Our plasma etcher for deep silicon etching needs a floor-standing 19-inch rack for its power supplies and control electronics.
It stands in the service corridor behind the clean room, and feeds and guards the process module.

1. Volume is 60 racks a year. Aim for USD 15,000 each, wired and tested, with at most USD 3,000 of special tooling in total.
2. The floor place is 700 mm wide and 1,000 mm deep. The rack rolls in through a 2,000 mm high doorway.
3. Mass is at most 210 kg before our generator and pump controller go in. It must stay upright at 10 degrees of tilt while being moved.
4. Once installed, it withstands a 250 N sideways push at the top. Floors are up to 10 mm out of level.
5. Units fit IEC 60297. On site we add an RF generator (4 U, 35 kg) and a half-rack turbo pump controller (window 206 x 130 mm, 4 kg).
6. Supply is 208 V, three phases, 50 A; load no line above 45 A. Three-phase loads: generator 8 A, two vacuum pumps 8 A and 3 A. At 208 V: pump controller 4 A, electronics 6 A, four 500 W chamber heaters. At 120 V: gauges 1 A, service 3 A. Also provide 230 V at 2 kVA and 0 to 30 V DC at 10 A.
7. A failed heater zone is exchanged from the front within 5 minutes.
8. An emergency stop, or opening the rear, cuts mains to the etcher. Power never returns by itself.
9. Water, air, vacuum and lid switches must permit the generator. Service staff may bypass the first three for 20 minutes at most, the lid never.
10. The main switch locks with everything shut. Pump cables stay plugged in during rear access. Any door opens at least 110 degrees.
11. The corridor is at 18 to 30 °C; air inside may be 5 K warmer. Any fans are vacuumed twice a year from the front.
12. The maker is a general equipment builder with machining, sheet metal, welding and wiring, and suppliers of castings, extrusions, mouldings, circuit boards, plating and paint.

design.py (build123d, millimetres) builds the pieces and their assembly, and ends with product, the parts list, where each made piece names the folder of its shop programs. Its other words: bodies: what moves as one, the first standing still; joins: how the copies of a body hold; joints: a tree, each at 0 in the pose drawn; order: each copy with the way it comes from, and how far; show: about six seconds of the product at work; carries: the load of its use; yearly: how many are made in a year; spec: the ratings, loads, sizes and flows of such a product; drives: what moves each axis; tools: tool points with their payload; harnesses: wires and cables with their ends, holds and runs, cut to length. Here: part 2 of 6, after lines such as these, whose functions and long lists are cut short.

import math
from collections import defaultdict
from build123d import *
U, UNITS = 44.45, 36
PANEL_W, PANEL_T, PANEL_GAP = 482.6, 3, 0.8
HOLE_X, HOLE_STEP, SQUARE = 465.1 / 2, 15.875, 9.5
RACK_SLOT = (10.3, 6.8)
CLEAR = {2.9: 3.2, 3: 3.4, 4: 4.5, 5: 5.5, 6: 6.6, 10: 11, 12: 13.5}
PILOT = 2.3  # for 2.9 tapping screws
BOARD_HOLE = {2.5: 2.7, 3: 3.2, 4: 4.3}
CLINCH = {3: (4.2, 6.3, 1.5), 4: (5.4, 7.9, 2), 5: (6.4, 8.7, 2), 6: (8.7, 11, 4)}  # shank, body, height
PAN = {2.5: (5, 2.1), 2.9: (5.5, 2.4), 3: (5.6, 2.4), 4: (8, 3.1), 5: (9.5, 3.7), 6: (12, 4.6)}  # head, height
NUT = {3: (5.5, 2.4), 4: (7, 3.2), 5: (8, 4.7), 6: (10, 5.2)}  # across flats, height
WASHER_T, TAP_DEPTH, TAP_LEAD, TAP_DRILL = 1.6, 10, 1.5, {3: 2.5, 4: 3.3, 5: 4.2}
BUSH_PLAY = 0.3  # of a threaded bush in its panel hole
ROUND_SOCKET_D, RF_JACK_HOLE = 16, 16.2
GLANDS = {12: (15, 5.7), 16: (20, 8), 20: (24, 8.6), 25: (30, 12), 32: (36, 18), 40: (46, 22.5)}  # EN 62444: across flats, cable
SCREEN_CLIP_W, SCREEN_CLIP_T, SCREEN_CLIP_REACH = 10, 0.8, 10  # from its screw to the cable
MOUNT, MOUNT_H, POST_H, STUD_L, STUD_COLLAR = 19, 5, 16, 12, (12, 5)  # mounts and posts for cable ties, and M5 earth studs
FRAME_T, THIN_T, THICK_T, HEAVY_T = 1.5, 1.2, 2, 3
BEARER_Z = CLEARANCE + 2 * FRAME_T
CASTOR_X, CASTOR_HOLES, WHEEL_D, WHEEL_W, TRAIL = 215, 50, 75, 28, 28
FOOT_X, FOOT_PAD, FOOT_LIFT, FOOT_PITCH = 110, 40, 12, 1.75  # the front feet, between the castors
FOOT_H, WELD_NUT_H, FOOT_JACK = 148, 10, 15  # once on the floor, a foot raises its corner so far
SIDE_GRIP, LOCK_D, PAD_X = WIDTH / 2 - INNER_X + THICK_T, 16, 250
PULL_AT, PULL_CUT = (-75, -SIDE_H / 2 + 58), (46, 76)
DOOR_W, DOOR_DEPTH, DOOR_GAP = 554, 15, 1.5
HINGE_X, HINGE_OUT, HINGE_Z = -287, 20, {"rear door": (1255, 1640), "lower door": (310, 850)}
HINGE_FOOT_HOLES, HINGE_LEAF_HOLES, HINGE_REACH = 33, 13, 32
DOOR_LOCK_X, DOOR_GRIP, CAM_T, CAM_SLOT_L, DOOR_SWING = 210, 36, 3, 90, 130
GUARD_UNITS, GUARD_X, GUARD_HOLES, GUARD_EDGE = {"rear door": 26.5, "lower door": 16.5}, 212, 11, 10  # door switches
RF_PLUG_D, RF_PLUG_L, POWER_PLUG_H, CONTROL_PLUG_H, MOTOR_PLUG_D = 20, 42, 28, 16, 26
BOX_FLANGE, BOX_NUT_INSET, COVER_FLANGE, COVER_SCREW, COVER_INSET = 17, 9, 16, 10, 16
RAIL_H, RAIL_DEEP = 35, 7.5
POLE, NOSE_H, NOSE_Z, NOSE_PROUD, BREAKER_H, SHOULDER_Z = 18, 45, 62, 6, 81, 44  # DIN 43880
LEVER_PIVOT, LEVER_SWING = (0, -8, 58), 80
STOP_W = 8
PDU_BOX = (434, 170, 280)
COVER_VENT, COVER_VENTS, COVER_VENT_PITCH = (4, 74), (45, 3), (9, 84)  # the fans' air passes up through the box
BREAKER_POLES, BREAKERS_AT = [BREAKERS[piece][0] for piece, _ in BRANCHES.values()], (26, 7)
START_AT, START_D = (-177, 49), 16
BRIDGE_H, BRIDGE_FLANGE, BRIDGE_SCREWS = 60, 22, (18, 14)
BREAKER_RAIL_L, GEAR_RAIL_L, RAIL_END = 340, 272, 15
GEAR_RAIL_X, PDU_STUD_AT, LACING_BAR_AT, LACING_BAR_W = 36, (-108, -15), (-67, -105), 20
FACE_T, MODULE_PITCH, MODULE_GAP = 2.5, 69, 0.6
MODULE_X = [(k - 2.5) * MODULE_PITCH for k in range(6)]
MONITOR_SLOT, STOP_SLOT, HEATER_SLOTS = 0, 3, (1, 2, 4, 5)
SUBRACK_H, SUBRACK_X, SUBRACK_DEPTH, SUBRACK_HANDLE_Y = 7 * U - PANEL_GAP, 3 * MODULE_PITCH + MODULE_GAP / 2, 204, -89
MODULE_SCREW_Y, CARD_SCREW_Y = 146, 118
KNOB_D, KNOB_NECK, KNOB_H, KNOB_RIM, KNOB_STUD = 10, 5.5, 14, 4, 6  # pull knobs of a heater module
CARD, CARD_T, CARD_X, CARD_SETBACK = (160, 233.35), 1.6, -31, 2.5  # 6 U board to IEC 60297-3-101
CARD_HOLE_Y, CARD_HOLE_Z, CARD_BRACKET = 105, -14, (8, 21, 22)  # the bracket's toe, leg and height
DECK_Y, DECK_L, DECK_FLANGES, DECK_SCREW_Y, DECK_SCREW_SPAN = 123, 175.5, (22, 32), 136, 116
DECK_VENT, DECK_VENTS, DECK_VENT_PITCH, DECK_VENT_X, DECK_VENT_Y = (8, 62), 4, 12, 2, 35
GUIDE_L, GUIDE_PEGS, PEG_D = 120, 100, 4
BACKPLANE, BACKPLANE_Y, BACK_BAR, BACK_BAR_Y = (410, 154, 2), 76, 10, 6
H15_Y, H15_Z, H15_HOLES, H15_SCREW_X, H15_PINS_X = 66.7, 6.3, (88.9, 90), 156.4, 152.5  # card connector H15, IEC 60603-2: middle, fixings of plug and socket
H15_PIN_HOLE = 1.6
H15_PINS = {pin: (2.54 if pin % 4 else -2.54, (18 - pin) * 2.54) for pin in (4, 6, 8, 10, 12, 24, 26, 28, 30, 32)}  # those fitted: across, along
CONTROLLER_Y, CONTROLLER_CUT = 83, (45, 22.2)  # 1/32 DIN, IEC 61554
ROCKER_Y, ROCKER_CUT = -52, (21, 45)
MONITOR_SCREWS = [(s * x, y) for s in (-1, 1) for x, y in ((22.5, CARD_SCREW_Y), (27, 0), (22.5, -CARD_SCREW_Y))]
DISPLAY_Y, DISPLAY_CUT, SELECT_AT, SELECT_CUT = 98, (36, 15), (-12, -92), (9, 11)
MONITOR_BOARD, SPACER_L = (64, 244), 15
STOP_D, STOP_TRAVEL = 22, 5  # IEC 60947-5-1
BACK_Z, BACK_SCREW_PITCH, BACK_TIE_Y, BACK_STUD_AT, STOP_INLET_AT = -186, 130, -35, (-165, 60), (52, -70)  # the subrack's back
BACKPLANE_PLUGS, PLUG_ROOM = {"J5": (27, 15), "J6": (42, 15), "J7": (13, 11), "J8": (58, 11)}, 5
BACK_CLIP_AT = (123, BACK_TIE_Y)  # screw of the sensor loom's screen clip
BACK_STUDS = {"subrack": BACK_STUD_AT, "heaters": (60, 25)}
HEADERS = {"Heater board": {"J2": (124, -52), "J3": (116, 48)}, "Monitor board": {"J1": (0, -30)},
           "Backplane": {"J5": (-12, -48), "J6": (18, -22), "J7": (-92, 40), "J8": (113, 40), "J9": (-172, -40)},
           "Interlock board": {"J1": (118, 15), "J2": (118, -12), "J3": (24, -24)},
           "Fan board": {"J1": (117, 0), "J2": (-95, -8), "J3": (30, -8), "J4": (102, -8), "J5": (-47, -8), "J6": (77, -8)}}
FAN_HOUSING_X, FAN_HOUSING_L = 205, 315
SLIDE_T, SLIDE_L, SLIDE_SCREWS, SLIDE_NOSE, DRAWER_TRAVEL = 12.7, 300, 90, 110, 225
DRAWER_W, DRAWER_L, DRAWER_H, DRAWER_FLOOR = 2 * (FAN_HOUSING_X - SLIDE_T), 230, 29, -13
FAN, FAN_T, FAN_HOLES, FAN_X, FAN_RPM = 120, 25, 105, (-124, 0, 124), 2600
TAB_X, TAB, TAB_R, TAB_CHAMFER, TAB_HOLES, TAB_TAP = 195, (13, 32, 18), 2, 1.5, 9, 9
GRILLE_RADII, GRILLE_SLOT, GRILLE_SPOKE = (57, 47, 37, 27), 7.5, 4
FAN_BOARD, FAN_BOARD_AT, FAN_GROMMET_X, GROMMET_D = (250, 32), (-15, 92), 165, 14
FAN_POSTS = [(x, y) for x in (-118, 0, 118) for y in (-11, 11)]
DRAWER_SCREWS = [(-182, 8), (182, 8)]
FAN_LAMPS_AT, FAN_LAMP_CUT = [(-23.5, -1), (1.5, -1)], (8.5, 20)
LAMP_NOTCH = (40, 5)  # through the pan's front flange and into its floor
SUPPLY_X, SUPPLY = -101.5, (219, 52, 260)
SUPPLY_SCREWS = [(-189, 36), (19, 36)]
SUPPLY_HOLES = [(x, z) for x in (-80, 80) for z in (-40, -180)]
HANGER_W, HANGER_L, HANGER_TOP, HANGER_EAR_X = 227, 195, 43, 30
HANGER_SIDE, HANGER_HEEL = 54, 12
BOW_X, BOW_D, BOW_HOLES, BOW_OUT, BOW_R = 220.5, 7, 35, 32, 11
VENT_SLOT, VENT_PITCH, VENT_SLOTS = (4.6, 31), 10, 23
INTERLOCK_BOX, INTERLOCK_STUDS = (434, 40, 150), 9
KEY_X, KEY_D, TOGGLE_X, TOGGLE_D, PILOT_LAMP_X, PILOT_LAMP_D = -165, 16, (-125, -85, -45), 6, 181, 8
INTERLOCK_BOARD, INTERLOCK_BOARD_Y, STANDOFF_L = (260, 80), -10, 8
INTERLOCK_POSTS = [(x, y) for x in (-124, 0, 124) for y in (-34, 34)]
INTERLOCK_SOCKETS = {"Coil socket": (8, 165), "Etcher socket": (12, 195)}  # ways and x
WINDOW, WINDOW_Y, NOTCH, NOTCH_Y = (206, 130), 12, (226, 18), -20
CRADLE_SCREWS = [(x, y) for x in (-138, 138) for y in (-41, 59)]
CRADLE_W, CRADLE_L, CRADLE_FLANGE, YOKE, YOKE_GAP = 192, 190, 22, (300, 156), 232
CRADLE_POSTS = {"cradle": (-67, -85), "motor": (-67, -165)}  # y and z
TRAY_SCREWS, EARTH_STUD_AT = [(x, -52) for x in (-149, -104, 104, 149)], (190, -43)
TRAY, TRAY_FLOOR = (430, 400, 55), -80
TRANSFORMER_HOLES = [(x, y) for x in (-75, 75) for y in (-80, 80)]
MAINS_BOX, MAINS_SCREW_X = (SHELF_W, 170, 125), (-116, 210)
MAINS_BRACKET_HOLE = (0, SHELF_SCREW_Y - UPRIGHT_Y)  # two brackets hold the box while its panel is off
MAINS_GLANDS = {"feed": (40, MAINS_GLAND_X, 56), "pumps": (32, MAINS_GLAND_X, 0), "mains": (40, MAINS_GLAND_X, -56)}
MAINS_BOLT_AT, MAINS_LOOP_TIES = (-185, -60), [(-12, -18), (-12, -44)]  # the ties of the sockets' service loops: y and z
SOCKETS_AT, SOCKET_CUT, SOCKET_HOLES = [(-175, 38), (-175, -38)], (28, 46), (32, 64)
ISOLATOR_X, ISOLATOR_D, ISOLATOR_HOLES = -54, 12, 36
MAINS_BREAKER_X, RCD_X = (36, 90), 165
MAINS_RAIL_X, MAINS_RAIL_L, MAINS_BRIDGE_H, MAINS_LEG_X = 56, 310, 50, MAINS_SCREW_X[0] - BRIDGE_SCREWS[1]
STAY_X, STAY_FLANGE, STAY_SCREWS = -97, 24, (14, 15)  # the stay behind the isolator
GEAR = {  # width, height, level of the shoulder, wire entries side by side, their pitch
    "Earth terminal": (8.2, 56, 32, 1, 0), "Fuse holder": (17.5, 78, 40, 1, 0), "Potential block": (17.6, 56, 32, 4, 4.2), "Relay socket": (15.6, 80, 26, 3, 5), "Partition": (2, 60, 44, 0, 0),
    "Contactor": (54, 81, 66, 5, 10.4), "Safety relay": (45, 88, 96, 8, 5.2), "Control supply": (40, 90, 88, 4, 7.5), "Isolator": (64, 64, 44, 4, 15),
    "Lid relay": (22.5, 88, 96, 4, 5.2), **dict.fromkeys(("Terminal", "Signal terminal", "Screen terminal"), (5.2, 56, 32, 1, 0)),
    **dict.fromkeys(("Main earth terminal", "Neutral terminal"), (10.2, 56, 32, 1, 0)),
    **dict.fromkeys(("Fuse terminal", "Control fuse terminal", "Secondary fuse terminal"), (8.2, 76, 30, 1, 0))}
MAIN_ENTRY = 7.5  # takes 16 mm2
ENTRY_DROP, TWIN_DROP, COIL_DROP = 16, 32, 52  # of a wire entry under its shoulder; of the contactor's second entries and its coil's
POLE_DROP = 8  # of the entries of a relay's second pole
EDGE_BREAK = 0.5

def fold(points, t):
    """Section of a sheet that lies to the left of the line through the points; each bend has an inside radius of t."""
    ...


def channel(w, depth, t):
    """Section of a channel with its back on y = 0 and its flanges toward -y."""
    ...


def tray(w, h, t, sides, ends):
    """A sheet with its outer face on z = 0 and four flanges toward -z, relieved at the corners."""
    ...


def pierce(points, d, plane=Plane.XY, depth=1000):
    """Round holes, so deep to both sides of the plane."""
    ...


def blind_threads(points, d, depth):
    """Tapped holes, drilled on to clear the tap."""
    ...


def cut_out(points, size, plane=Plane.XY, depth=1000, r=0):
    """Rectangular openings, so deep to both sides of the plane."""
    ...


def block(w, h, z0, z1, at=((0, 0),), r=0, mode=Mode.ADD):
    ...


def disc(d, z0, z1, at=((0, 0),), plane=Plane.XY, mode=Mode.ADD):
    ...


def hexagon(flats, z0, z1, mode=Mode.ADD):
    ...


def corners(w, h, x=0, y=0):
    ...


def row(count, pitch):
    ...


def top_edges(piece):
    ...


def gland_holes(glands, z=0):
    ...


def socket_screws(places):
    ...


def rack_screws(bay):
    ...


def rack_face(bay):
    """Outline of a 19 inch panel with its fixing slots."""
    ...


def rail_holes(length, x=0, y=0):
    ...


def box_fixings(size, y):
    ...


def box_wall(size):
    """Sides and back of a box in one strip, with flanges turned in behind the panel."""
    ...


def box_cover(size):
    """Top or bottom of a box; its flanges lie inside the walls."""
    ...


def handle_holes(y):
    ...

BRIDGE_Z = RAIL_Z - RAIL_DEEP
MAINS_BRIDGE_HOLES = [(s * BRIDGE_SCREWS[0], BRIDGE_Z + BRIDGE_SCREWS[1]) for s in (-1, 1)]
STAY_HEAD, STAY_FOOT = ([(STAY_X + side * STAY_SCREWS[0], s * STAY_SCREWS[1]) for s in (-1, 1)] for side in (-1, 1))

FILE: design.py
def make_distribution_cover():
    with BuildPart() as cover:
        box_cover(PDU_BOX)
        cut_out(GridLocations(*COVER_VENT_PITCH, *COVER_VENTS).local_locations, COVER_VENT)
    return cover.part


def make_breaker_bridge():
    with BuildPart() as bridge:
        extrude(Plane.XZ * channel(PDU_BOX[0] - 2 * THIN_T, BRIDGE_FLANGE, THICK_T), BRIDGE_H / 2, both=True)
        pierce(rail_holes(BREAKER_RAIL_L, BREAKERS_AT[0]), CLINCH[4][0])
        pierce([(s * BRIDGE_SCREWS[0], -BRIDGE_SCREWS[1]) for s in (-1, 1)], PILOT, Plane.YZ)
    return bridge.part


def make_lacing_bar():
    """Carries the branch wires behind the breakers."""
    with BuildPart() as bar:
        extrude(Plane.XZ * channel(PDU_BOX[0] - 2 * THIN_T, BRIDGE_FLANGE, THICK_T), LACING_BAR_W / 2, both=True)
        pierce([(0, -BRIDGE_SCREWS[1])], PILOT, Plane.YZ)
    return bar.part


DECK_SCREWS = corners(2 * DECK_SCREW_Y, DECK_SCREW_SPAN, 0, -DECK_L / 2)
BACK_BAR_Z = BACK_BAR / 2 - DECK_L
BACK_SCREWS = [(y, BACK_Z - COVER_SCREW) for y in row(3, BACK_SCREW_PITCH)]
GUIDE_X = [MODULE_X[k] + CARD_X + CARD_T / 2 for k in HEATER_SLOTS]


def make_right_cheek():
    """Side plate of the subrack, with its rack ear."""
    with BuildPart() as cheek:
        extrude(Plane.XZ * fold([(PANEL_W / 2, FACE_T), (SUBRACK_X, FACE_T), (SUBRACK_X, -SUBRACK_DEPTH)], FACE_T), SUBRACK_H / 2, both=True)
        with BuildSketch(), Locations(*rack_screws("subrack")):
            SlotOverall(*RACK_SLOT)
        extrude(amount=FACE_T, mode=Mode.SUBTRACT)
        pierce(handle_holes(SUBRACK_HANDLE_Y), CLEAR[4])
        pierce([*DECK_SCREWS, (BACK_BAR_Y, BACK_BAR_Z)], CLEAR[4], Plane.YZ)
        pierce(BACK_SCREWS, CLEAR[2.9], Plane.YZ)
    return cheek.part


def make_left_cheek():
    with BuildPart() as cheek:
        mirror(make_right_cheek(), Plane.YZ)
    return cheek.part


def make_card_deck():
    """Top and bottom of the subrack: the front flange takes the modules, the rear one the backplane."""
    with BuildPart() as deck:
        tray(2 * SUBRACK_X, DECK_L, FRAME_T, *DECK_FLANGES)
        pierce([(x, DECK_Y - MODULE_SCREW_Y) for x in MODULE_X], CLINCH[4][0], Plane.XZ)
        pierce([(s * DECK_SCREW_SPAN / 2, DECK_Y - DECK_SCREW_Y) for s in (-1, 1)], CLINCH[4][0], Plane.YZ)
        pierce([(x, s * GUIDE_PEGS / 2) for x in GUIDE_X for s in (-1, 1)], PEG_D)
        cut_out([(slot + DECK_VENT_X + x, s * DECK_VENT_Y) for slot in MODULE_X for x in row(DECK_VENTS, DECK_VENT_PITCH) for s in (-1, 1)], DECK_VENT)
    return deck.part


def make_subrack_back():
    """Keeps fingers off the cards and the backplane, and the fans' air between the cards."""
    with BuildPart() as back:
        extrude(Plane.XZ * Pos(0, BACK_Z) * channel(2 * SUBRACK_X, COVER_FLANGE, THIN_T), SUBRACK_H / 2, both=True)
        for ref, (w, h) in BACKPLANE_PLUGS.items():
            x, y = HEADERS["Backplane"][ref]
            cut_out([(x, BACKPLANE_Y + y)], (w + PLUG_ROOM, h + PLUG_ROOM), r=2)
        pierce([STOP_INLET_AT], ROUND_SOCKET_D + BUSH_PLAY)
        pierce(BACK_STUDS.values(), 5)
        pierce([BACK_CLIP_AT], CLINCH[3][0])
        pierce(BACK_SCREWS, PILOT, Plane.YZ)
    return back.part


def make_backplane_bar():
    with BuildPart() as bar:
        Box(2 * SUBRACK_X, BACK_BAR, BACK_BAR)
        pierce([(x, 0) for x in MODULE_X], 4)  # tapped M4, like the ends
        for s in (-1, 1):
            pierce([(0, 0)], 4, Plane.YZ.offset(s * SUBRACK_X), TAP_DEPTH)
    return bar.part


BACKPLANE_SCREWS = [(x, y) for x in MODULE_X for y in (BACK_BAR_Y, MODULE_SCREW_Y)]
H15_X = [MODULE_X[k] + CARD_X + H15_Z for k in HEATER_SLOTS]
H15_PLUG_SCREWS, H15_SOCKET_SCREWS = ([(x, H15_Y + y) for x in xs for y in row(2, span)] for xs, span in zip(([H15_SCREW_X], H15_X), H15_HOLES))


def make_backplane():
    with BuildPart() as board:
        block(*BACKPLANE[:2], 0, BACKPLANE[2])
        pierce([(x, y - BACKPLANE_Y) for x, y in BACKPLANE_SCREWS], BOARD_HOLE[4])
        pierce([(x, y - BACKPLANE_Y) for x, y in H15_SOCKET_SCREWS], BOARD_HOLE[2.5])
        pierce([(middle + x, H15_Y - BACKPLANE_Y + y) for middle in H15_X for x, y in H15_PINS.values()], H15_PIN_HOLE)
    return board.part


def module_face():
    block(MODULE_PITCH - MODULE_GAP, SUBRACK_H, 0, FACE_T, r=0.5)
    pierce([(0, -MODULE_SCREW_Y), (0, MODULE_SCREW_Y)], CLEAR[4])


def make_heater_face():
    with BuildPart() as face:
        module_face()
        cut_out([(0, CONTROLLER_Y)], CONTROLLER_CUT)
        cut_out([(0, ROCKER_Y)], ROCKER_CUT)
        pierce([(0, -CARD_SCREW_Y), (0, CARD_SCREW_Y)], CLEAR[3])
    return face.part


def make_monitor_face():
    with BuildPart() as face:
        module_face()
        cut_out([(0, DISPLAY_Y)], DISPLAY_CUT)
        cut_out([SELECT_AT], SELECT_CUT)
        pierce(MONITOR_SCREWS, CLEAR[3])
    return face.part


def make_stop_face():
    with BuildPart() as face:
        module_face()
        pierce([(0, 0)], STOP_D + BUSH_PLAY)
    return face.part


def make_card_bracket():
    (toe, leg, high), x, span = CARD_BRACKET, CARD_X + CARD_T, CARD_SCREW_Y - CARD_HOLE_Y
    with BuildPart() as bracket:
        extrude(Plane.XZ * fold([(toe, 0), (x, 0), (x, -leg)], THICK_T), high / 2, both=True)
        pierce([(0, -span / 2), (0, span / 2)], 3)  # tapped M3, like those in the leg
        pierce([(-span / 2, CARD_HOLE_Z), (span / 2, CARD_HOLE_Z)], 3, Plane.YZ)
    return bracket.part


def make_heater_board():
    """x runs back from the board's front edge."""
    with BuildPart() as board:
        block(*CARD, 0, CARD_T, at=[(CARD[0] / 2, 0)])
        pierce([(-CARD_HOLE_Z - CARD_SETBACK, s * CARD_HOLE_Y) for s in (-1, 1)], BOARD_HOLE[3])
        pierce(H15_PLUG_SCREWS, BOARD_HOLE[2.5])
        pierce([(H15_PINS_X + x, H15_Y + y) for x, y in H15_PINS.values()], H15_PIN_HOLE)
    return board.part


def make_monitor_board():
    with BuildPart() as board:
        block(*MONITOR_BOARD, 0, CARD_T)
        pierce(MONITOR_SCREWS, BOARD_HOLE[3])
    return board.part


SLIDE_HOLES = [(0, -DRAWER_L / 2 + s * SLIDE_SCREWS) for s in (-1, 1)]


def make_fan_housing():
    x, ear = FAN_HOUSING_X + FACE_T, PANEL_W / 2
    with BuildPart() as housing:
        extrude(Plane.XZ * fold([(-ear, 0), (-x, 0), (-x, -FAN_HOUSING_L), (x, -FAN_HOUSING_L), (x, 0), (ear, 0)], FACE_T), (U - PANEL_GAP) / 2, both=True)
        with BuildSketch(), Locations(*rack_screws("fans")):
            SlotOverall(*RACK_SLOT)
        extrude(amount=FACE_T, mode=Mode.SUBTRACT)
        pierce(SLIDE_HOLES, CLEAR[4], Plane.YZ)
        pierce([(FAN_GROMMET_X, 0)], 2 * GROMMET_D)
    return housing.part


def make_fan_tray():
    """The drawer's pan, y toward its front; under each fan the floor is cut as a guard."""
    with BuildPart() as pan:
        tray(DRAWER_W, DRAWER_L, THIN_T, DRAWER_H, DRAWER_H)
        with BuildSketch(), Locations(*[(x, 0) for x in FAN_X]):
            for r in GRILLE_RADII:
                Circle(r)
                Circle(r - GRILLE_SLOT, mode=Mode.SUBTRACT)
            for angle in (45, -45):
                Rectangle(FAN, GRILLE_SPOKE, rotation=angle, mode=Mode.SUBTRACT)
        extrude(amount=-THIN_T, mode=Mode.SUBTRACT)
        pierce([p for x in FAN_X for p in corners(FAN_HOLES, FAN_HOLES, x)], CLINCH[4][0])
        pierce([(FAN_BOARD_AT[0] + x, y - FAN_BOARD_AT[1]) for x, y in FAN_POSTS], CLINCH[3][0])
        pierce([(s * SLIDE_SCREWS, DRAWER_FLOOR) for s in (-1, 1)], CLEAR[4], Plane.YZ)
        pierce([(x, DRAWER_FLOOR - y) for x, y in DRAWER_SCREWS], CLINCH[3][0], Plane.XZ.offset(-DRAWER_L / 2), THIN_T)
        pierce([(FAN_GROMMET_X, DRAWER_FLOOR)], GROMMET_D, Plane.XZ.offset(DRAWER_L / 2), THIN_T)
        cut_out([(sum(x for x, _ in FAN_LAMPS_AT) / 2, (DRAWER_L - LAMP_NOTCH[1]) / 2)], LAMP_NOTCH)
    return pan.part


def make_fan_board():
    with BuildPart() as board:
        block(*FAN_BOARD, 0, CARD_T)
        pierce(FAN_POSTS, BOARD_HOLE[3])
    return board.part


def make_fan_face():
    with BuildPart() as face:
        block(2 * FAN_HOUSING_X - 1, U - PANEL_GAP, 0, FACE_T, r=1)
        cut_out(FAN_LAMPS_AT, FAN_LAMP_CUT)
        pierce(DRAWER_SCREWS + corners(2 * TAB_X, 2 * TAB_HOLES), CLEAR[3])
    return face.part


def make_pull_tab():
    with BuildPart() as tab:
        block(*TAB[:2], 0, TAB[2], r=TAB_R)
        chamfer(top_edges(tab), TAB_CHAMFER)
        blind_threads([(0, -TAB_HOLES), (0, TAB_HOLES)], 3, TAB_TAP)
    return tab.part


def make_supply_panel():
    with BuildPart() as panel:
        extrude(rack_face("supply"), PANEL_T)
        cut_out([(SUPPLY_X, 0)], (SUPPLY[0] + 1, SUPPLY[1] + 1))
        pierce(SUPPLY_SCREWS, CLEAR[3])
        pierce(corners(2 * BOW_X, 2 * BOW_HOLES), CLEAR[4])
    return panel.part


def make_supply_hanger():
    """Channel behind the panel, in which the supply is screwed. It hangs by its front flange, and a heel on each side bears on the panel."""
    seat, relief = SUPPLY[1] / 2, 2.5 * THICK_T
    half, back = HANGER_W / 2 - relief, seat + THICK_T
    with BuildPart() as hanger:
        extrude(Plane.YZ.offset(SUPPLY_X) * fold([(HANGER_TOP, 0), (seat, 0), (seat, -HANGER_L)], THICK_T), half, both=True)
        extrude(Plane.XY.offset(-HANGER_L) * Pos(SUPPLY_X, back) * channel(HANGER_W, HANGER_SIDE, THICK_T), HANGER_L - relief)
        with BuildSketch(), Locations((HANGER_EAR_X, HANGER_TOP)):
            Rectangle(HANGER_EAR_X - SUPPLY_X, HANGER_TOP - seat - relief, align=Align.MAX)
        extrude(amount=-THICK_T)
        block(THICK_T, HANGER_HEEL, -relief, 0, at=[(SUPPLY_X + x, back - HANGER_SIDE + HANGER_HEEL / 2) for x in row(2, HANGER_W - THICK_T)])
        pierce(SUPPLY_SCREWS, CLINCH[3][0])
        pierce([(SUPPLY_X + x, z) for x, z in SUPPLY_HOLES], CLEAR[4], Plane.XZ)
    return hanger.part


def make_bow_handle():
    with BuildPart() as bow:
        with BuildLine(Plane.YZ):
            FilletPolyline((-BOW_HOLES, 0), (-BOW_HOLES, BOW_OUT), (BOW_HOLES, BOW_OUT), (BOW_HOLES, 0), radius=BOW_R)
        with BuildSketch(), Locations((0, -BOW_HOLES)):
            Circle(BOW_D / 2)
        sweep()
        pierce([(0, -BOW_HOLES), (0, BOW_HOLES)], 4, depth=TAP_DEPTH)  # tapped M4
    return bow.part


def make_blank_panel():
    with BuildPart() as panel:
        extrude(rack_face("upper blank"), PANEL_T)
    return panel.part


def make_vent_panel():
    with BuildPart() as panel:
        extrude(rack_face("vent"), PANEL_T)
        cut_out([(x, 0) for x in row(VENT_SLOTS, VENT_PITCH)], VENT_SLOT, r=1.5)
    return panel.part


def make_cover_panel():
    with BuildPart() as panel:
        extrude(rack_face("cover"), PANEL_T)
    return panel.part


def make_rear_cover_panel():
    with BuildPart() as panel:
        extrude(rack_face("rear cover"), PANEL_T)
    return panel.part


def make_interlock_panel():
    with BuildPart() as panel:
        extrude(rack_face("interlock"), PANEL_T)
        pierce([(KEY_X, 0)], KEY_D + BUSH_PLAY)
        pierce([(x, 0) for x in TOGGLE_X], TOGGLE_D + BUSH_PLAY)
        pierce([(PILOT_LAMP_X, 0)], PILOT_LAMP_D + BUSH_PLAY)
        pierce(box_fixings(INTERLOCK_BOX, INTERLOCK_STUDS), 3)  # for flush studs
    return panel.part


def make_interlock_box():
    with BuildPart() as box:
        box_wall(INTERLOCK_BOX)
        pierce(box_fixings(INTERLOCK_BOX, INTERLOCK_STUDS), CLEAR[3], depth=THIN_T)
        pierce([(x, 0) for _, x in INTERLOCK_SOCKETS.values()], ROUND_SOCKET_D + BUSH_PLAY, Plane.XY.offset(-INTERLOCK_BOX[2]), THIN_T)
    return box.part


def make_interlock_lid():
    with BuildPart() as cover:
        box_cover(INTERLOCK_BOX)
    return cover.part


def make_interlock_floor():
    with BuildPart() as cover:
        box_cover(INTERLOCK_BOX)
        pierce([(x, INTERLOCK_BOARD_Y + y) for x, y in INTERLOCK_POSTS], CLINCH[3][0])
    return cover.part


def make_interlock_board():
    with BuildPart() as board:
        block(*INTERLOCK_BOARD, 0, CARD_T)
        pierce(INTERLOCK_POSTS, BOARD_HOLE[3])
    return board.part


def make_adapter_panel():
    """Takes a half-rack pump controller; the notches clear its latches."""
    with BuildPart() as panel:
        extrude(rack_face("adapter"), PANEL_T)
        cut_out([(0, WINDOW_Y)], WINDOW, r=1.5)
        cut_out([(0, NOTCH_Y)], NOTCH, r=5)
        pierce(CRADLE_SCREWS, CLEAR[3])
    return panel.part


def make_cradle():
    """A yoke behind the adapter panel, with the controller's tray folded back from between its arms."""
    sill, relief = WINDOW_Y - WINDOW[1] / 2, 2.5 * THICK_T
    low, half = sill - 30, CRADLE_W / 2 - relief
    with BuildPart() as cradle:
        block(*YOKE, -THICK_T, 0, at=[(0, low + YOKE[1] / 2)], r=4)
        cut_out([(0, sill - relief + YOKE[1] / 2)], (YOKE_GAP, YOKE[1]))
        extrude(Plane.YZ * fold([(sill, -CRADLE_L), (sill, 0), (low, 0)], THICK_T), half, both=True)
        extrude(Plane.XY.offset(-CRADLE_L) * Pos(0, sill) * channel(CRADLE_W, CRADLE_FLANGE, THICK_T), CRADLE_L - relief)
        pierce(CRADLE_SCREWS, CLINCH[3][0])
        pierce(CRADLE_POSTS.values(), CLEAR[5], Plane.YZ.offset(CRADLE_W / 2), THICK_T)
    return cradle.part


def make_transformer_panel():
    with BuildPart() as panel:
        extrude(rack_face("transformer"), PANEL_T)
        pierce(TRAY_SCREWS, CLEAR[5])
        pierce([EARTH_STUD_AT], CLEAR[6])
    return panel.part


def make_transformer_tray():
    """y points to its front."""
    with BuildPart() as pan:
        tray(*TRAY[:2], THICK_T, TRAY[2], TRAY[2])
        wall = Plane.XZ.offset(-TRAY[1] / 2)
        pierce([(x, TRAY_FLOOR - y) for x, y in TRAY_SCREWS], CLINCH[5][0], wall, THICK_T)
        pierce([(EARTH_STUD_AT[0], TRAY_FLOOR - EARTH_STUD_AT[1])], CLEAR[6], wall, THICK_T)
        pierce(TRANSFORMER_HOLES, CLINCH[6][0])
    return pan.part


def make_mains_panel():
    with BuildPart() as panel:
        extrude(rack_face("mains"), PANEL_T)
        cut_out(SOCKETS_AT, SOCKET_CUT, r=2)
        pierce(socket_screws(SOCKETS_AT), CLINCH[3][0])
        pierce([(ISOLATOR_X, 0)], ISOLATOR_D)
        pierce(corners(ISOLATOR_HOLES, ISOLATOR_HOLES, ISOLATOR_X), CLINCH[4][0])
        cut_out([(sum(MAINS_BREAKER_X) / 2, 0)], (6 * POLE + 1, NOSE_H + 1))
        cut_out([(RCD_X, 0)], (4 * POLE + 1, NOSE_H + 1))
        pierce([(x, 0) for x in MAINS_SCREW_X], CLEAR[4])
    return panel.part


def make_mains_box():
    with BuildPart() as box:
        box_wall(MAINS_BOX)
        pierce([(MAINS_SCREW_X[1], 0)], CLINCH[4][0], depth=THIN_T)
        pierce([MAINS_BRACKET_HOLE], CLINCH[5][0], Plane.YZ)
        gland_holes(MAINS_GLANDS, -MAINS_BOX[2])
        pierce([MAINS_BOLT_AT], CLEAR[6])
        pierce(STAY_FOOT, CLEAR[4])
        pierce(MAINS_BRIDGE_HOLES, CLEAR[2.9], Plane.YZ.offset(MAINS_BOX[0] / 2), THIN_T)
    return box.part


def make_mains_bridge():
    """Carries the rail from the box's side wall to the stay; its foot backs the panel."""
    wall, leg, back = MAINS_BOX[0] / 2 - THIN_T, MAINS_LEG_X, BRIDGE_Z - THICK_T
    with BuildPart() as bridge:
        section = fold([(leg + BRIDGE_FLANGE, 0), (leg, 0), (leg, back), (wall, back), (wall, BRIDGE_Z + BRIDGE_FLANGE)], THICK_T)
        extrude(Plane.XZ * section, MAINS_BRIDGE_H / 2, both=True)
        pierce([(MAINS_SCREW_X[0], 0)], CLINCH[4][0], depth=THICK_T)
        pierce(rail_holes(MAINS_RAIL_L, MAINS_RAIL_X) + STAY_HEAD, CLINCH[4][0], Plane.XY.offset(back), THICK_T)
        pierce(MAINS_BRIDGE_HOLES, PILOT, Plane.YZ.offset(wall), THICK_T)
    return bridge.part


def make_bridge_stay():
    """Z bracket from the mains bridge to the box's back: it takes the screwdriver's push while the panel is off."""
    web, head, foot = STAY_X - THICK_T / 2, BRIDGE_Z - 2 * THICK_T, THIN_T - MAINS_BOX[2]
    with BuildPart() as stay:
        extrude(Plane.XZ * fold([(STAY_X - STAY_FLANGE, head), (web, head), (web, foot), (STAY_X + STAY_FLANGE, foot)], THICK_T), MAINS_BRIDGE_H / 2, both=True)
        pierce(STAY_HEAD, CLEAR[4])
        pierce(STAY_FOOT, CLINCH[4][0])
    return stay.part


def make_mains_cover():
    with BuildPart() as cover:
        box_cover(MAINS_BOX)
    return cover.part


# ---- Standard parts ----
def make_pan_screw(d, length):
    head, high = PAN[d]
    with BuildPart() as screw:
        disc(head, 0, high)
        chamfer(top_edges(screw), high / 3)
        disc(d, -length, 0)
        for w, h in ((head / 2, d / 5), (d / 5, head / 2)):
            block(w, h, high / 2, high, mode=Mode.SUBTRACT)
    return screw.part


def make_cap_screw(length):
    with BuildPart() as screw:
        disc(7, 0, 4)
        disc(4, -length, 0)
        hexagon(3, 1.8, 4, Mode.SUBTRACT)
    return screw.part


def make_hex_bolt(length):
    with BuildPart() as bolt:
        hexagon(10, 0, 4)
        disc(6, -length, 0)
    return bolt.part


def make_nut(d, flats, high):
    with BuildPart() as nut:
        hexagon(flats, 0, high)
        pierce([(0, 0)], d)
    return nut.part


def make_stop_nut():
    with BuildPart() as nut:
        disc(16.9, 0, 14.4)
        fillet(top_edges(nut), 1.2)
        hexagon(18, 0, 10.8)
        pierce([(0, 0)], 12)
    return nut.part


def make_ring(bore, outside, high):
    with BuildPart() as ring:
        disc(outside, 0, high)
        pierce([(0, 0)], bore)
    return ring.part


def make_clinch_nut(d):
    shank, body, high = CLINCH[d]
    with BuildPart() as nut:
        disc(body, 0, high)
        disc(shank, -0.9, 0)
        pierce([(0, 0)], d)
    return nut.part


def make_stud(d, length):
    with BuildPart() as stud:
        disc(d, 0, length)
    return stud.part


def make_pull_knob():
    with BuildPart() as knob:
        disc(KNOB_D, KNOB_H - KNOB_RIM, KNOB_H)
        chamfer(knob.edges().filter_by(GeomType.CIRCLE), EDGE_BREAK)
        disc(KNOB_NECK, 0, KNOB_H - KNOB_RIM)
        disc(3, -KNOB_STUD, 0)
    return knob.part


def make_weld_stud():
    with BuildPart() as stud:
        disc(STUD_COLLAR[0], 0, STUD_COLLAR[1])
        disc(5, 0, STUD_COLLAR[1] + 10)
    return stud.part


def make_earth_nut():
    with BuildPart() as nut:
        disc(11.8, 0, 1)
        hexagon(NUT[5][0], 1, 5)
        pierce([(0, 0)], 5)
    return nut.part


def make_tie_mount():
    """The bundle lies along x."""
    with BuildPart() as mount:
        block(MOUNT, MOUNT, 0, 1.5, r=1)
        block(8, 8, 1.5, MOUNT_H)
        block(5, 8, 1.5, MOUNT_H - 1.5, mode=Mode.SUBTRACT)
    return mount.part


def make_tie_post():
    """Snaps into a strut's hole; the bundle lies along x."""
    with BuildPart() as post:
        disc(14, 0, 1.5)
        block(8, 8, 1.5, POST_H)
        block(5, 8, POST_H - 3.5, POST_H - 1.5, mode=Mode.SUBTRACT)
        disc(CLEAR[5] - 0.1, -THICK_T, 0)
        with Locations((0, 0, -THICK_T - 1.5)):
            Cone(CLEAR[5] / 2 - 0.4, CLEAR[5] / 2 + 0.4, 3)
    return post.part


def make_screen_clip(d):
    """P clip round a cable's bared screen; the cable lies along y."""
    eye = [(SCREEN_CLIP_REACH, d / 2 + SCREEN_CLIP_T)]
    with BuildPart() as clip:
        block(SCREEN_CLIP_REACH + SCREEN_CLIP_W / 2, SCREEN_CLIP_W, 0, 2 * SCREEN_CLIP_T, at=[(SCREEN_CLIP_REACH / 2 - SCREEN_CLIP_W / 4, 0)])
        disc(d + 2 * SCREEN_CLIP_T, -SCREEN_CLIP_W / 2, SCREEN_CLIP_W / 2, eye, Plane.XZ)
        pierce(eye, d, Plane.XZ)
        pierce([(0, 0)], CLEAR[3])
    return clip.part


def make_cage_nut():
    with BuildPart() as nut:
        block(12, 11.5, 0, 6)
        block(0.5, 7, -THICK_T, 0, at=[(s * (SQUARE - 0.5) / 2, 0) for s in (-1, 1)])
        pierce([(0, 0)], 6)
    return nut.part

def make_gland(d):
    flats, bore = GLANDS[d]
    with BuildPart() as gland:
        disc(flats - 2, 0, d + 3)
        fillet(top_edges(gland), d / 6)
        hexagon(flats, 0, 5)
        hexagon(flats, 9, max(d - 3, 12))
        disc(d, -9, 0)
        pierce([(0, 0)], bore)
    return gland.part


def make_bush(hole, bore, t):
    """Snaps into a hole in sheet t thick."""
    with BuildPart() as bush:
        disc(hole + 3, 0, 1.5)
        disc(hole - 0.1, -t, 0)
        with Locations((0, 0, -t - 1.5)):
            Cone(hole / 2 - 0.4, hole / 2 + 0.5, 3)
        pierce([(0, 0)], bore)
    return bush.part


def make_rf_jack():
    """N jack to N jack through a bulkhead, IEC 61169-16: 5/8-24 threads."""
    with BuildPart() as jack:
        hexagon(20, 0, 3)
        disc(15.88, -22, 16)
        for z in (16, -22):
            pierce([(0, 0)], 8.1, Plane.XY.offset(z), 9.2)
        disc(3, -18, 12)
    return jack.part


def make_rf_cap():
    with BuildPart() as cap:
        disc(20, 0, 11)
        chamfer(top_edges(cap), 1)
        pierce([(0, 0)], 15.88, depth=9)
    return cap.part


def make_rf_plug():
    """N plug; the cable leaves at z = 0."""
    with BuildPart() as plug:
        disc(14, 0, 14)
        hexagon(RF_PLUG_D, 14, 30)
        disc(RF_PLUG_D - 0.5, 30, RF_PLUG_L)
        chamfer(top_edges(plug), 1)
        pierce([(0, 0)], 15.88, Plane.XY.offset(RF_PLUG_L), 9)
    return plug.part


def make_power_plug():
    with BuildPart() as plug:
        disc(18, 0, 20)
        block(38, POWER_PLUG_H, 20, 70, r=6)
        block(29, 20, 70, 92, r=3)
    return plug.part


def make_control_plug(hood, shell):
    half = hood / 2
    with BuildPart() as plug:
        with BuildSketch(Plane.XZ):
            Polygon((-7, 0), (7, 0), (half, 26), (half, 42), (-half, 42), (-half, 26), align=None)
        extrude(amount=CONTROL_PLUG_H / 2, both=True)
        block(shell, 8, 42, 48, r=2)
    return plug.part


def make_motor_plug():
    with BuildPart() as plug:
        disc(16, 0, 44)
        disc(MOTOR_PLUG_D, 14, 42)
        disc(MOTOR_PLUG_D, 44, 62)
        chamfer(top_edges(plug), 1)
        disc(MOTOR_PLUG_D - 4, 54, 62, mode=Mode.SUBTRACT)
    return plug.part


# ---- Bought cabinet fittings ----
def make_castor_plate():
    with BuildPart() as plate:
        block(68, 68, -3, 0, r=7)
        disc(50, -11, -3)
        disc(12, -15.2, -11)
        disc(20, -17.2, -15.2)
        pierce(corners(CASTOR_HOLES, CASTOR_HOLES), CLEAR[6])
    return plate.part


AXLE = (0, -TRAIL, WHEEL_D / 2 - BEARER_Z)


def make_castor_fork():
    with BuildPart() as fork:
        with BuildSketch(Plane.YZ):
            Polygon((-28, -11), (AXLE[1] - 11, AXLE[2]), (AXLE[1] + 9, AXLE[2] - 6), (24, -22), (24, -11), align=None)
            with Locations(AXLE[1:]):
                Circle(11)
        extrude(amount=WHEEL_W / 2 + 5, both=True)
        disc(54, -15, -11)
        block(WHEEL_W + 4, 120, -BEARER_Z, -15, mode=Mode.SUBTRACT)
        pierce([(0, 0)], 12.2)
        disc(8, -WHEEL_W / 2 - 8, WHEEL_W / 2 + 8, [AXLE[1:]], Plane.YZ)
    return fork.part


def make_castor_wheel():
    with BuildPart() as wheel:
        disc(WHEEL_D, -WHEEL_W / 2, WHEEL_W / 2, plane=Plane.YZ)
        fillet(wheel.edges().filter_by(GeomType.CIRCLE), 6)
        for s in (-1, 1):
            pierce([(0, 0)], 52, Plane.YZ.offset(s * WHEEL_W / 2), 4)
        disc(20, -WHEEL_W / 2 - 1.8, WHEEL_W / 2 + 1.8, plane=Plane.YZ)
        pierce([(0, 0)], 8.2, Plane.YZ)
    return wheel.part


def make_levelling_foot():
    with BuildPart() as foot:
        with BuildSketch(Plane.XZ):
            Polygon((0, 0), (FOOT_PAD / 2, 0), (FOOT_PAD / 2, 5), (FOOT_PAD / 2 - 5, 10), (0, 10), align=None)
        revolve()
        hexagon(17, 10, 18)
        disc(12, 18, FOOT_H)
    return foot.part


def make_pad(d, high):
    with BuildPart() as pad:
        disc(d, -high, 0)
    return pad.part


def make_lock_housing(grip):
    with BuildPart() as housing:
        disc(21, 0, 4)
        chamfer(top_edges(housing), 1.5)
        disc(LOCK_D, 0.2 - grip, 0)
        pierce([(0, 0)], 10.2)
        pierce([(0, 0)], 13.2, Plane.XY.offset(4), 5)
    return housing.part


def lock_spindle(grip):
    disc(13, -1, 4.5)
    disc(10, -grip, -1)
    block(7, 7, -grip - CAM_T + 0.2, -grip)
    pierce([(0, 0)], 4, Plane.XY.offset(-grip), 8)


def make_side_lock_spindle():
    with BuildPart() as spindle:
        lock_spindle(SIDE_GRIP)
        block(2, 10, 1.5, 4.5, mode=Mode.SUBTRACT)
    return spindle.part


def make_door_lock_spindle():
    with BuildPart() as spindle:
        block(48, 9, 4.5, 24, r=4)
        chamfer(top_edges(spindle), 2)
        lock_spindle(DOOR_GRIP)
    return spindle.part


def make_lock_cam(reach):
    with BuildPart() as cam:
        block(16, reach + 8, -CAM_T, 0, at=[(0, 4 - reach / 2)], r=5)
        with BuildSketch(Plane.XZ.offset(10)):  # ramps that draw the panel home
            Polygon((3, 0), (8, -CAM_T / 2), (8, 0), align=None)
            mirror(about=Plane.YZ)
        extrude(amount=reach, mode=Mode.SUBTRACT)
        cut_out([(0, 0)], (7.1, 7.1))
    return cam.part


def snap_body(cut, deep, t):
    """The part of a fitting that lies in and behind its cut-out, with two barbs behind a panel t thick."""
    block(cut[0] - 0.2, cut[1] - 0.2, -deep, 0)
    with BuildSketch(Plane.XZ) as barbs:
        Polygon((-cut[0] / 2 - 0.5, -t), (0.2 - cut[0] / 2, -t - 4), (cut[0] / 2 - 0.2, -t - 4), (cut[0] / 2 + 0.5, -t), align=None)
    extrude(barbs.sketch, cut[1] / 4, both=True)


def make_flush_pull():
    with BuildPart() as pull:
        block(PULL_CUT[0] + 8, PULL_CUT[1] + 8, 0, 2, r=4)
        snap_body(PULL_CUT, 13, THIN_T)
        block(PULL_CUT[0] - 5, PULL_CUT[1] - 5, -11, 2, r=4, mode=Mode.SUBTRACT)
        block(PULL_CUT[0] - 4, 20, -1, 2, at=[(0, PULL_CUT[1] / 2 - 12)])
    return pull.part


def make_hinge_foot():
    with BuildPart() as foot:
        block(16, 4, -40, 40, at=[(0, 2 - HINGE_OUT)])
        for z in (-25, 12.2):
            block(14, HINGE_OUT, z, z + 12.8, at=[(0, -HINGE_OUT / 2)])
            disc(14, z, z + 12.8)
        disc(6, -25, 25)
        pierce([(0, -HINGE_FOOT_HOLES), (0, HINGE_FOOT_HOLES)], CLEAR[4], Plane.XZ)
    return foot.part


def make_hinge_leaf():
    y = DOOR_GAP + DOOR_DEPTH - HINGE_OUT + 2
    with BuildPart() as leaf:
        disc(14, -12, 12)
        block(14, 4, -12, 12, at=[(7, y)])
        block(28, 4, -21, 21, at=[(HINGE_REACH - 6, y)])
        pierce([(0, 0)], 6.1)
        pierce([(HINGE_REACH, -HINGE_LEAF_HOLES), (HINGE_REACH, HINGE_LEAF_HOLES)], CLEAR[4], Plane.XZ)
    return leaf.part


def make_cable_clip():
    with BuildPart() as clip:
        block(18, 20, 0, 2, r=2)
        disc(16, -6, 6, [(0, 9)], Plane.XZ)
        pierce([(0, 9)], 12, Plane.XZ)
        block(5, 14, 12, 18, mode=Mode.SUBTRACT)
    return clip.part


def make_tie_base():
    with BuildPart() as base:
        block(38, 54, 0, 1.5, r=16)
        block(12, 14, 1.5, 6, at=[(4, 14)], r=2)
        block(12, 5, 2.5, 4, at=[(4, 14)], mode=Mode.SUBTRACT)
    return base.part


def make_door_switch():
    with BuildPart() as switch:
        block(18, 36, 0, 5, r=2)
        block(18, 12, 5, 36, r=2)
        pierce([(0, -GUARD_HOLES), (0, GUARD_HOLES)], CLEAR[4])
    return switch.part


def make_door_magnet():
    with BuildPart() as magnet:
        block(18, 30, 0, 13, r=2)
    return magnet.part


# ---- Bought gear on 35 mm rails: x along the rail, z out from its face ----
def make_rail(length):
    lip, trough = RAIL_H / 2, 13.5
    with BuildPart() as rail:
        with BuildSketch(Plane.YZ):
            Polygon((0, -RAIL_DEEP), (trough, -RAIL_DEEP), (trough, -1), (lip, -1), (lip, 0), (trough - 1, 0), (trough - 1, 1 - RAIL_DEEP), (0, 1 - RAIL_DEEP), align=None)
            mirror(about=Plane.YZ)
        extrude(amount=length / 2, both=True)
        pierce(rail_holes(length), CLEAR[4])
    return rail.part


def rail_body(width, steps):
    """A case that clips over the rail's lips; steps: its height and the level to which that holds, from the rail outward."""
    lip = RAIL_H / 2
    half, level = [(lip, 0), (lip, -1), (lip - 0.6, -1), (lip + 0.5, -5)], -5
    for high, z in steps:
        half += [(high / 2, level), (high / 2, z)]
        level = z
    with BuildSketch(Plane.YZ) as side:
        Polygon(*half, *[(-y, z) for y, z in half[::-1]], align=None)
    extrude(side.sketch, width / 2 - 0.05, both=True)


def wire_entries(xs, high, level, d):
    block(d, 16, level - d / 2, level + d / 2, at=[(x, s * high / 2) for x in xs for s in (-1, 1)], mode=Mode.SUBTRACT)


def screw_terminals(xs, high, level, d):
    """Screw wells in a shoulder at that level, and wire entries under them at the top and the bottom."""
    pierce([(x, s * (high / 2 - 5.5)) for x in xs for s in (-1, 1)], d, Plane.XY.offset(level), 4)
    wire_entries(xs, high, level - ENTRY_DROP, d)


def gear_case(piece, d, *nose):
    width, high, level, count, pitch = GEAR[piece]
    rail_body(width, [(high, level), *nose])
    screw_terminals(row(count, pitch), high, level, d)


def breaker_case(poles, levers):
    rail_body(poles * POLE - 0.3, [(BREAKER_H, SHOULDER_Z), (NOSE_H, NOSE_Z)])
    screw_terminals(row(poles, POLE), BREAKER_H, SHOULDER_Z, 7)
    block(9.4, 16, LEVER_PIVOT[2] - 8, NOSE_Z, at=[(x, LEVER_PIVOT[1]) for x in levers], mode=Mode.SUBTRACT)
    for x in levers:
        disc(3, x - 5, x + 5, [LEVER_PIVOT[1:]], Plane.YZ)


def clamp_screws(poles):
    return [(x, BREAKER_H / 2 - 5.5) for x in row(poles, POLE)]


def make_clamp_screw():
    with BuildPart() as screw:
        disc(5, -12, 0)
        hexagon(2.5, -3, 0, Mode.SUBTRACT)
    return screw.part


def make_breaker(poles):
    with BuildPart() as case:
        breaker_case(poles, row(poles, POLE))
        pierce(clamp_screws(poles), 5, Plane.XY.offset(SHOULDER_Z), 14)
    return case.part


def make_motor_breaker():
    with BuildPart() as case:
        add(make_breaker(3))
        pierce([(POLE, 12)], 8, Plane.XY.offset(NOSE_Z), 1)  # dial of the overload trip
    return case.part


def make_leakage_breaker():
    with BuildPart() as case:
        breaker_case(4, [-1.5 * POLE])
        block(12, 6, NOSE_Z, NOSE_Z + 1.5, at=[(POLE, 12)], r=1)
    return case.part


def make_breaker_lever(poles):
    """Down, in the off position; the origin is on its pivot."""
    with BuildPart() as lever:
        with BuildSketch(*[Plane.YZ.offset(x) for x in row(poles, POLE)]):
            Circle(7.5)
            Rectangle(4, 14, rotation=LEVER_SWING / 2, align=(Align.CENTER, Align.MIN))
            Circle(1.55, mode=Mode.SUBTRACT)
        extrude(amount=4.5, both=True)
        with BuildSketch(Plane.YZ), Locations(Rot(0, 0, LEVER_SWING / 2) * Pos(0, 14)):
            RectangleRounded(7, 7, 2)
        extrude(amount=poles * POLE / 2 - 1.5, both=True)
    return lever.part


def comb_entries(feed):
    return [(feed + x, BREAKER_H / 2 + 8) for x in row(3, POLE)]


def make_comb_busbar(poles, feed):
    """Three bars in one sleeve, a pin for each pole in turn, and a feed terminal behind each bar."""
    with BuildPart() as comb:
        block(poles * POLE, 14, SHOULDER_Z - 28, SHOULDER_Z - 8, at=comb_entries(0)[1:2])
        block(7, 9, SHOULDER_Z - 19.5, SHOULDER_Z - 17.5, at=[(x, BREAKER_H / 2 - 3.5) for x in row(poles, POLE)])
        block(POLE - 1, 14, 0, SHOULDER_Z - 28, at=comb_entries(feed))
        pierce(comb_entries(feed), 7, depth=10)
    return comb.part


def make_end_stop():
    with BuildPart() as stop:
        rail_body(STOP_W, [(46, 18), (24, 30)])
        pierce([(0, 0)], 5, Plane.XY.offset(30), 6)
    return stop.part


def make_partition():
    width, high, level, *_ = GEAR["Partition"]
    with BuildPart() as plate:
        rail_body(width, [(high, level)])
        chamfer(top_edges(plate).filter_by(Axis.X), 6)
    return plate.part


def make_terminal(piece, entry):
    with BuildPart() as terminal:
        gear_case(piece, entry, (22, 40))
    return terminal.part


def make_fuse_terminal():
    with BuildPart() as terminal:
        gear_case("Fuse terminal", 5, (50, 52))
        block(6, 8, 52, 56, at=[(0, 20)])
    return terminal.part


def make_fuse_holder():
    with BuildPart() as holder:
        gear_case("Fuse holder", 6.5, (NOSE_H, 56))
        block(12, 6, 56, 60, at=[(0, 18)])
    return holder.part


def make_relay_socket():
    _, high, level, count, pitch = GEAR["Relay socket"]
    with BuildPart() as socket:
        gear_case("Relay socket", 3.5)
        wire_entries(row(count, pitch), high, level - POLE_DROP, 3.5)
        block(10, 24, 20, 26, mode=Mode.SUBTRACT)
    return socket.part


def make_relay():
    with BuildPart() as relay:
        block(14, 36, 26, 56, r=1)
        block(10, 24, 20, 26)
        block(5, 5, 55, 56, at=[(0, -8), (0, 8)], mode=Mode.SUBTRACT)
    return relay.part


def make_contactor():
    """Three poles with twin clamps, two auxiliary contacts, and the coil's terminals near the rail."""
    _, high, level, count, pitch = GEAR["Contactor"]
    with BuildPart() as contactor:
        gear_case("Contactor", MAIN_ENTRY, (NOSE_H, 96))
        wire_entries(row(count, pitch)[:3], high, level - TWIN_DROP, MAIN_ENTRY)
        wire_entries(row(count, pitch)[-1:], high, level - COIL_DROP, 5)
        block(14, 8, 93, 96, mode=Mode.SUBTRACT)
    return contactor.part


def make_safety_relay():
    with BuildPart() as relay:
        gear_case("Safety relay", 3.5, (60, 114))
    return relay.part


def make_lid_relay():
    """Three tiers of terminals: inputs, contacts, supply."""
    _, high, level, count, pitch = GEAR["Lid relay"]
    with BuildPart() as relay:
        gear_case("Lid relay", 3.5, (60, 114))
        for drop in (TWIN_DROP, COIL_DROP):
            wire_entries(row(count, pitch), high, level - drop, 3.5)
    return relay.part


def make_control_supply():
    with BuildPart() as supply:
        gear_case("Control supply", 4.5, (64, 95))
    return supply.part


# ---- Bought panel fittings: z out from the panel's face ----
START_TAGS, START_BACK, LAMP_TAGS, LAMP_BACK, TAG_L = corners(6, 6), -43, [(0, 4), (0, -4)], -29, 5
STOP_CLAMPS, STOP_BACK, ROCKER_TABS, ROCKER_BACK = corners(15, 28), -56, corners(10, 30), -52
CONTROLLER_CLAMPS, CONTROLLER_BACK = [(x, y) for y in (-6, 6) for x in row(6, 5)], -100
TOGGLE_TAGS, TOGGLE_BACK, KEY_BACK, PILOT_LAMP_TAGS, PILOT_LAMP_BACK = [(0, y) for y in row(3, 4.7)], -18, -35, [(-2, 0), (2, 0)], -21
DISPLAY_PINS, JACK_PINS = ([(x, 0) for x in row(count, 2.54)] for count in (4, 2))


def make_start_housing():
    with BuildPart() as housing:
        block(23, 23, 0, 6, r=1.5)
        block(18.4, 18.4, 1, 6, mode=Mode.SUBTRACT)
        disc(START_D, -14, 0)
        disc(14, START_BACK + TAG_L, -14)
        block(2.8, 0.5, START_BACK, START_BACK + TAG_L, at=START_TAGS)
        pierce([(0, 0)], 8.2, depth=12)
    return housing.part


def make_start_lens():
    with BuildPart() as lens:
        block(18, 18, 4, 9, r=1)
        chamfer(top_edges(lens), 0.8)
        disc(8, -8, 4)
    return lens.part


def make_lamp_housing(cut, t):
    with BuildPart() as housing:
        block(cut[0] + 2.5, cut[1] + 3, 0, 2.5, r=1)
        snap_body(cut, -LAMP_BACK - TAG_L, t)
        block(2.8, 0.5, LAMP_BACK, LAMP_BACK + TAG_L, at=LAMP_TAGS)
        block(cut[0] - 3, cut[1] - 3, 0.5, 2.5, mode=Mode.SUBTRACT)
    return housing.part


def make_lamp_lens(cut):
    with BuildPart() as lens:
        block(cut[0] - 3, cut[1] - 3, 0.5, 3.5)
        chamfer(top_edges(lens), 0.6)
    return lens.part


def make_pane(w, h):
    with BuildPart() as pane:
        block(w, h, -1, 0)
    return pane.part


CONTROLLER_WINDOW, CONTROLLER_KEYS = (40, 12), (42, 5)


def make_controller():
    with BuildPart() as case:
        block(50, 28, 0, 6, r=2)
        chamfer(top_edges(case), 1)
        snap_body(CONTROLLER_CUT, -CONTROLLER_BACK, FACE_T)
        block(*CONTROLLER_WINDOW, 5, 6, at=[(0, 3.5)], mode=Mode.SUBTRACT)
        block(*CONTROLLER_KEYS, 5, 6, at=[(0, -7)], mode=Mode.SUBTRACT)
        pierce(CONTROLLER_CLAMPS, 3, Plane.XY.offset(CONTROLLER_BACK), 7)
    return case.part


def make_controller_keys():
    with BuildPart() as keys:
        block(*CONTROLLER_KEYS, -1, 0)
        block(11, 4, 0, 1, at=[(x, 0) for x in row(3, 14)], r=1)
    return keys.part


def make_rocker_housing():
    with BuildPart() as housing:
        block(25, 50, 0, 3, r=1.5)
        chamfer(top_edges(housing), 1)
        snap_body(ROCKER_CUT, 42, FACE_T)
        block(15.4, 32, -8, 3, mode=Mode.SUBTRACT)
        disc(3, -8, 8, plane=Plane.YZ)
        block(6.3, 0.8, ROCKER_BACK, -42, at=ROCKER_TABS)
    return housing.part


def make_rocker(w, h):
    """Pressed in at the bottom, in the off position."""
    with BuildPart() as rocker:
        with BuildSketch(Plane.YZ):
            Polygon((-h / 2, 0), (0, -3.5), (h / 2, 0), (h / 2, h / 4), (0, h / 6), (-h / 2, h / 4), align=None, rotation=12)
            Circle(1.55, mode=Mode.SUBTRACT)
        extrude(amount=w / 2, both=True)
    return rocker.part


def make_display():
    with BuildPart() as display:
        block(DISPLAY_CUT[0] + 2, DISPLAY_CUT[1] + 2, 0, 1, r=0.5)
        snap_body(DISPLAY_CUT, 10, FACE_T)
        block(1.5, 1.5, -FACE_T - SPACER_L, -10, at=DISPLAY_PINS)
        block(DISPLAY_CUT[0] - 3, DISPLAY_CUT[1] - 3, 0.5, 1, mode=Mode.SUBTRACT)
    return display.part


def make_service_socket():
    with BuildPart() as socket:
        block(SELECT_CUT[0] + 2, SELECT_CUT[1] + 2, 0, 1.5, r=0.5)
        snap_body(SELECT_CUT, 12, FACE_T)
        block(1.5, 1.5, -FACE_T - SPACER_L, -12, at=JACK_PINS)
        pierce([(0, 0)], 3.6, depth=10)
    return socket.part


def make_stop_housing():
    with BuildPart() as housing:
        disc(30, 0, 12)
        chamfer(top_edges(housing), 1.5)
        disc(STOP_D, -16, 0)
        disc(18, -19, -16)
        disc(19.2, -22, -19)
        pierce([(0, 0)], 16.2, Plane.XY.offset(12), 22)
    return housing.part


def make_stop_head():
    low = 12 + STOP_TRAVEL
    with BuildPart() as head:
        with BuildSketch(Plane.XZ):
            with BuildLine():
                Polyline((7, low + 17), (7, low + 7), (0, low + 7), (0, -4), (8, -4), (8, low), (14, low), (20, low + 4), (20, low + 10))
                RadiusArc((20, low + 10), (7, low + 17), -18)
            make_face()
        revolve()
    return head.part


def make_stop_barrel():
    with BuildPart() as barrel:
        disc(14, 19 + STOP_TRAVEL, 30 + STOP_TRAVEL)
        chamfer(top_edges(barrel), 0.8)
        block(1.6, 8, 24 + STOP_TRAVEL, 30 + STOP_TRAVEL, mode=Mode.SUBTRACT)
    return barrel.part


def make_stop_contacts():
    with BuildPart() as contacts:
        block(30, 42, STOP_BACK, -16, r=2)
        disc(18.1, -19, -16, mode=Mode.SUBTRACT)
        disc(19.4, -22, -19, mode=Mode.SUBTRACT)
        pierce(STOP_CLAMPS, 4, Plane.XY.offset(STOP_BACK), 8)
    return contacts.part


def make_key_housing():
    with BuildPart() as housing:
        disc(21, 0, 4)
        chamfer(top_edges(housing), 1.5)
        disc(KEY_D, -14, 0)
        disc(14, KEY_BACK + TAG_L, -14)
        block(2.8, 0.5, KEY_BACK, KEY_BACK + TAG_L, at=LAMP_TAGS)
        pierce([(0, 0)], 12.2, depth=10)
    return housing.part


def make_key_barrel():
    with BuildPart() as barrel:
        disc(12, -10, 4.5)
        block(1.8, 8, -6, 4.5, mode=Mode.SUBTRACT)
    return barrel.part
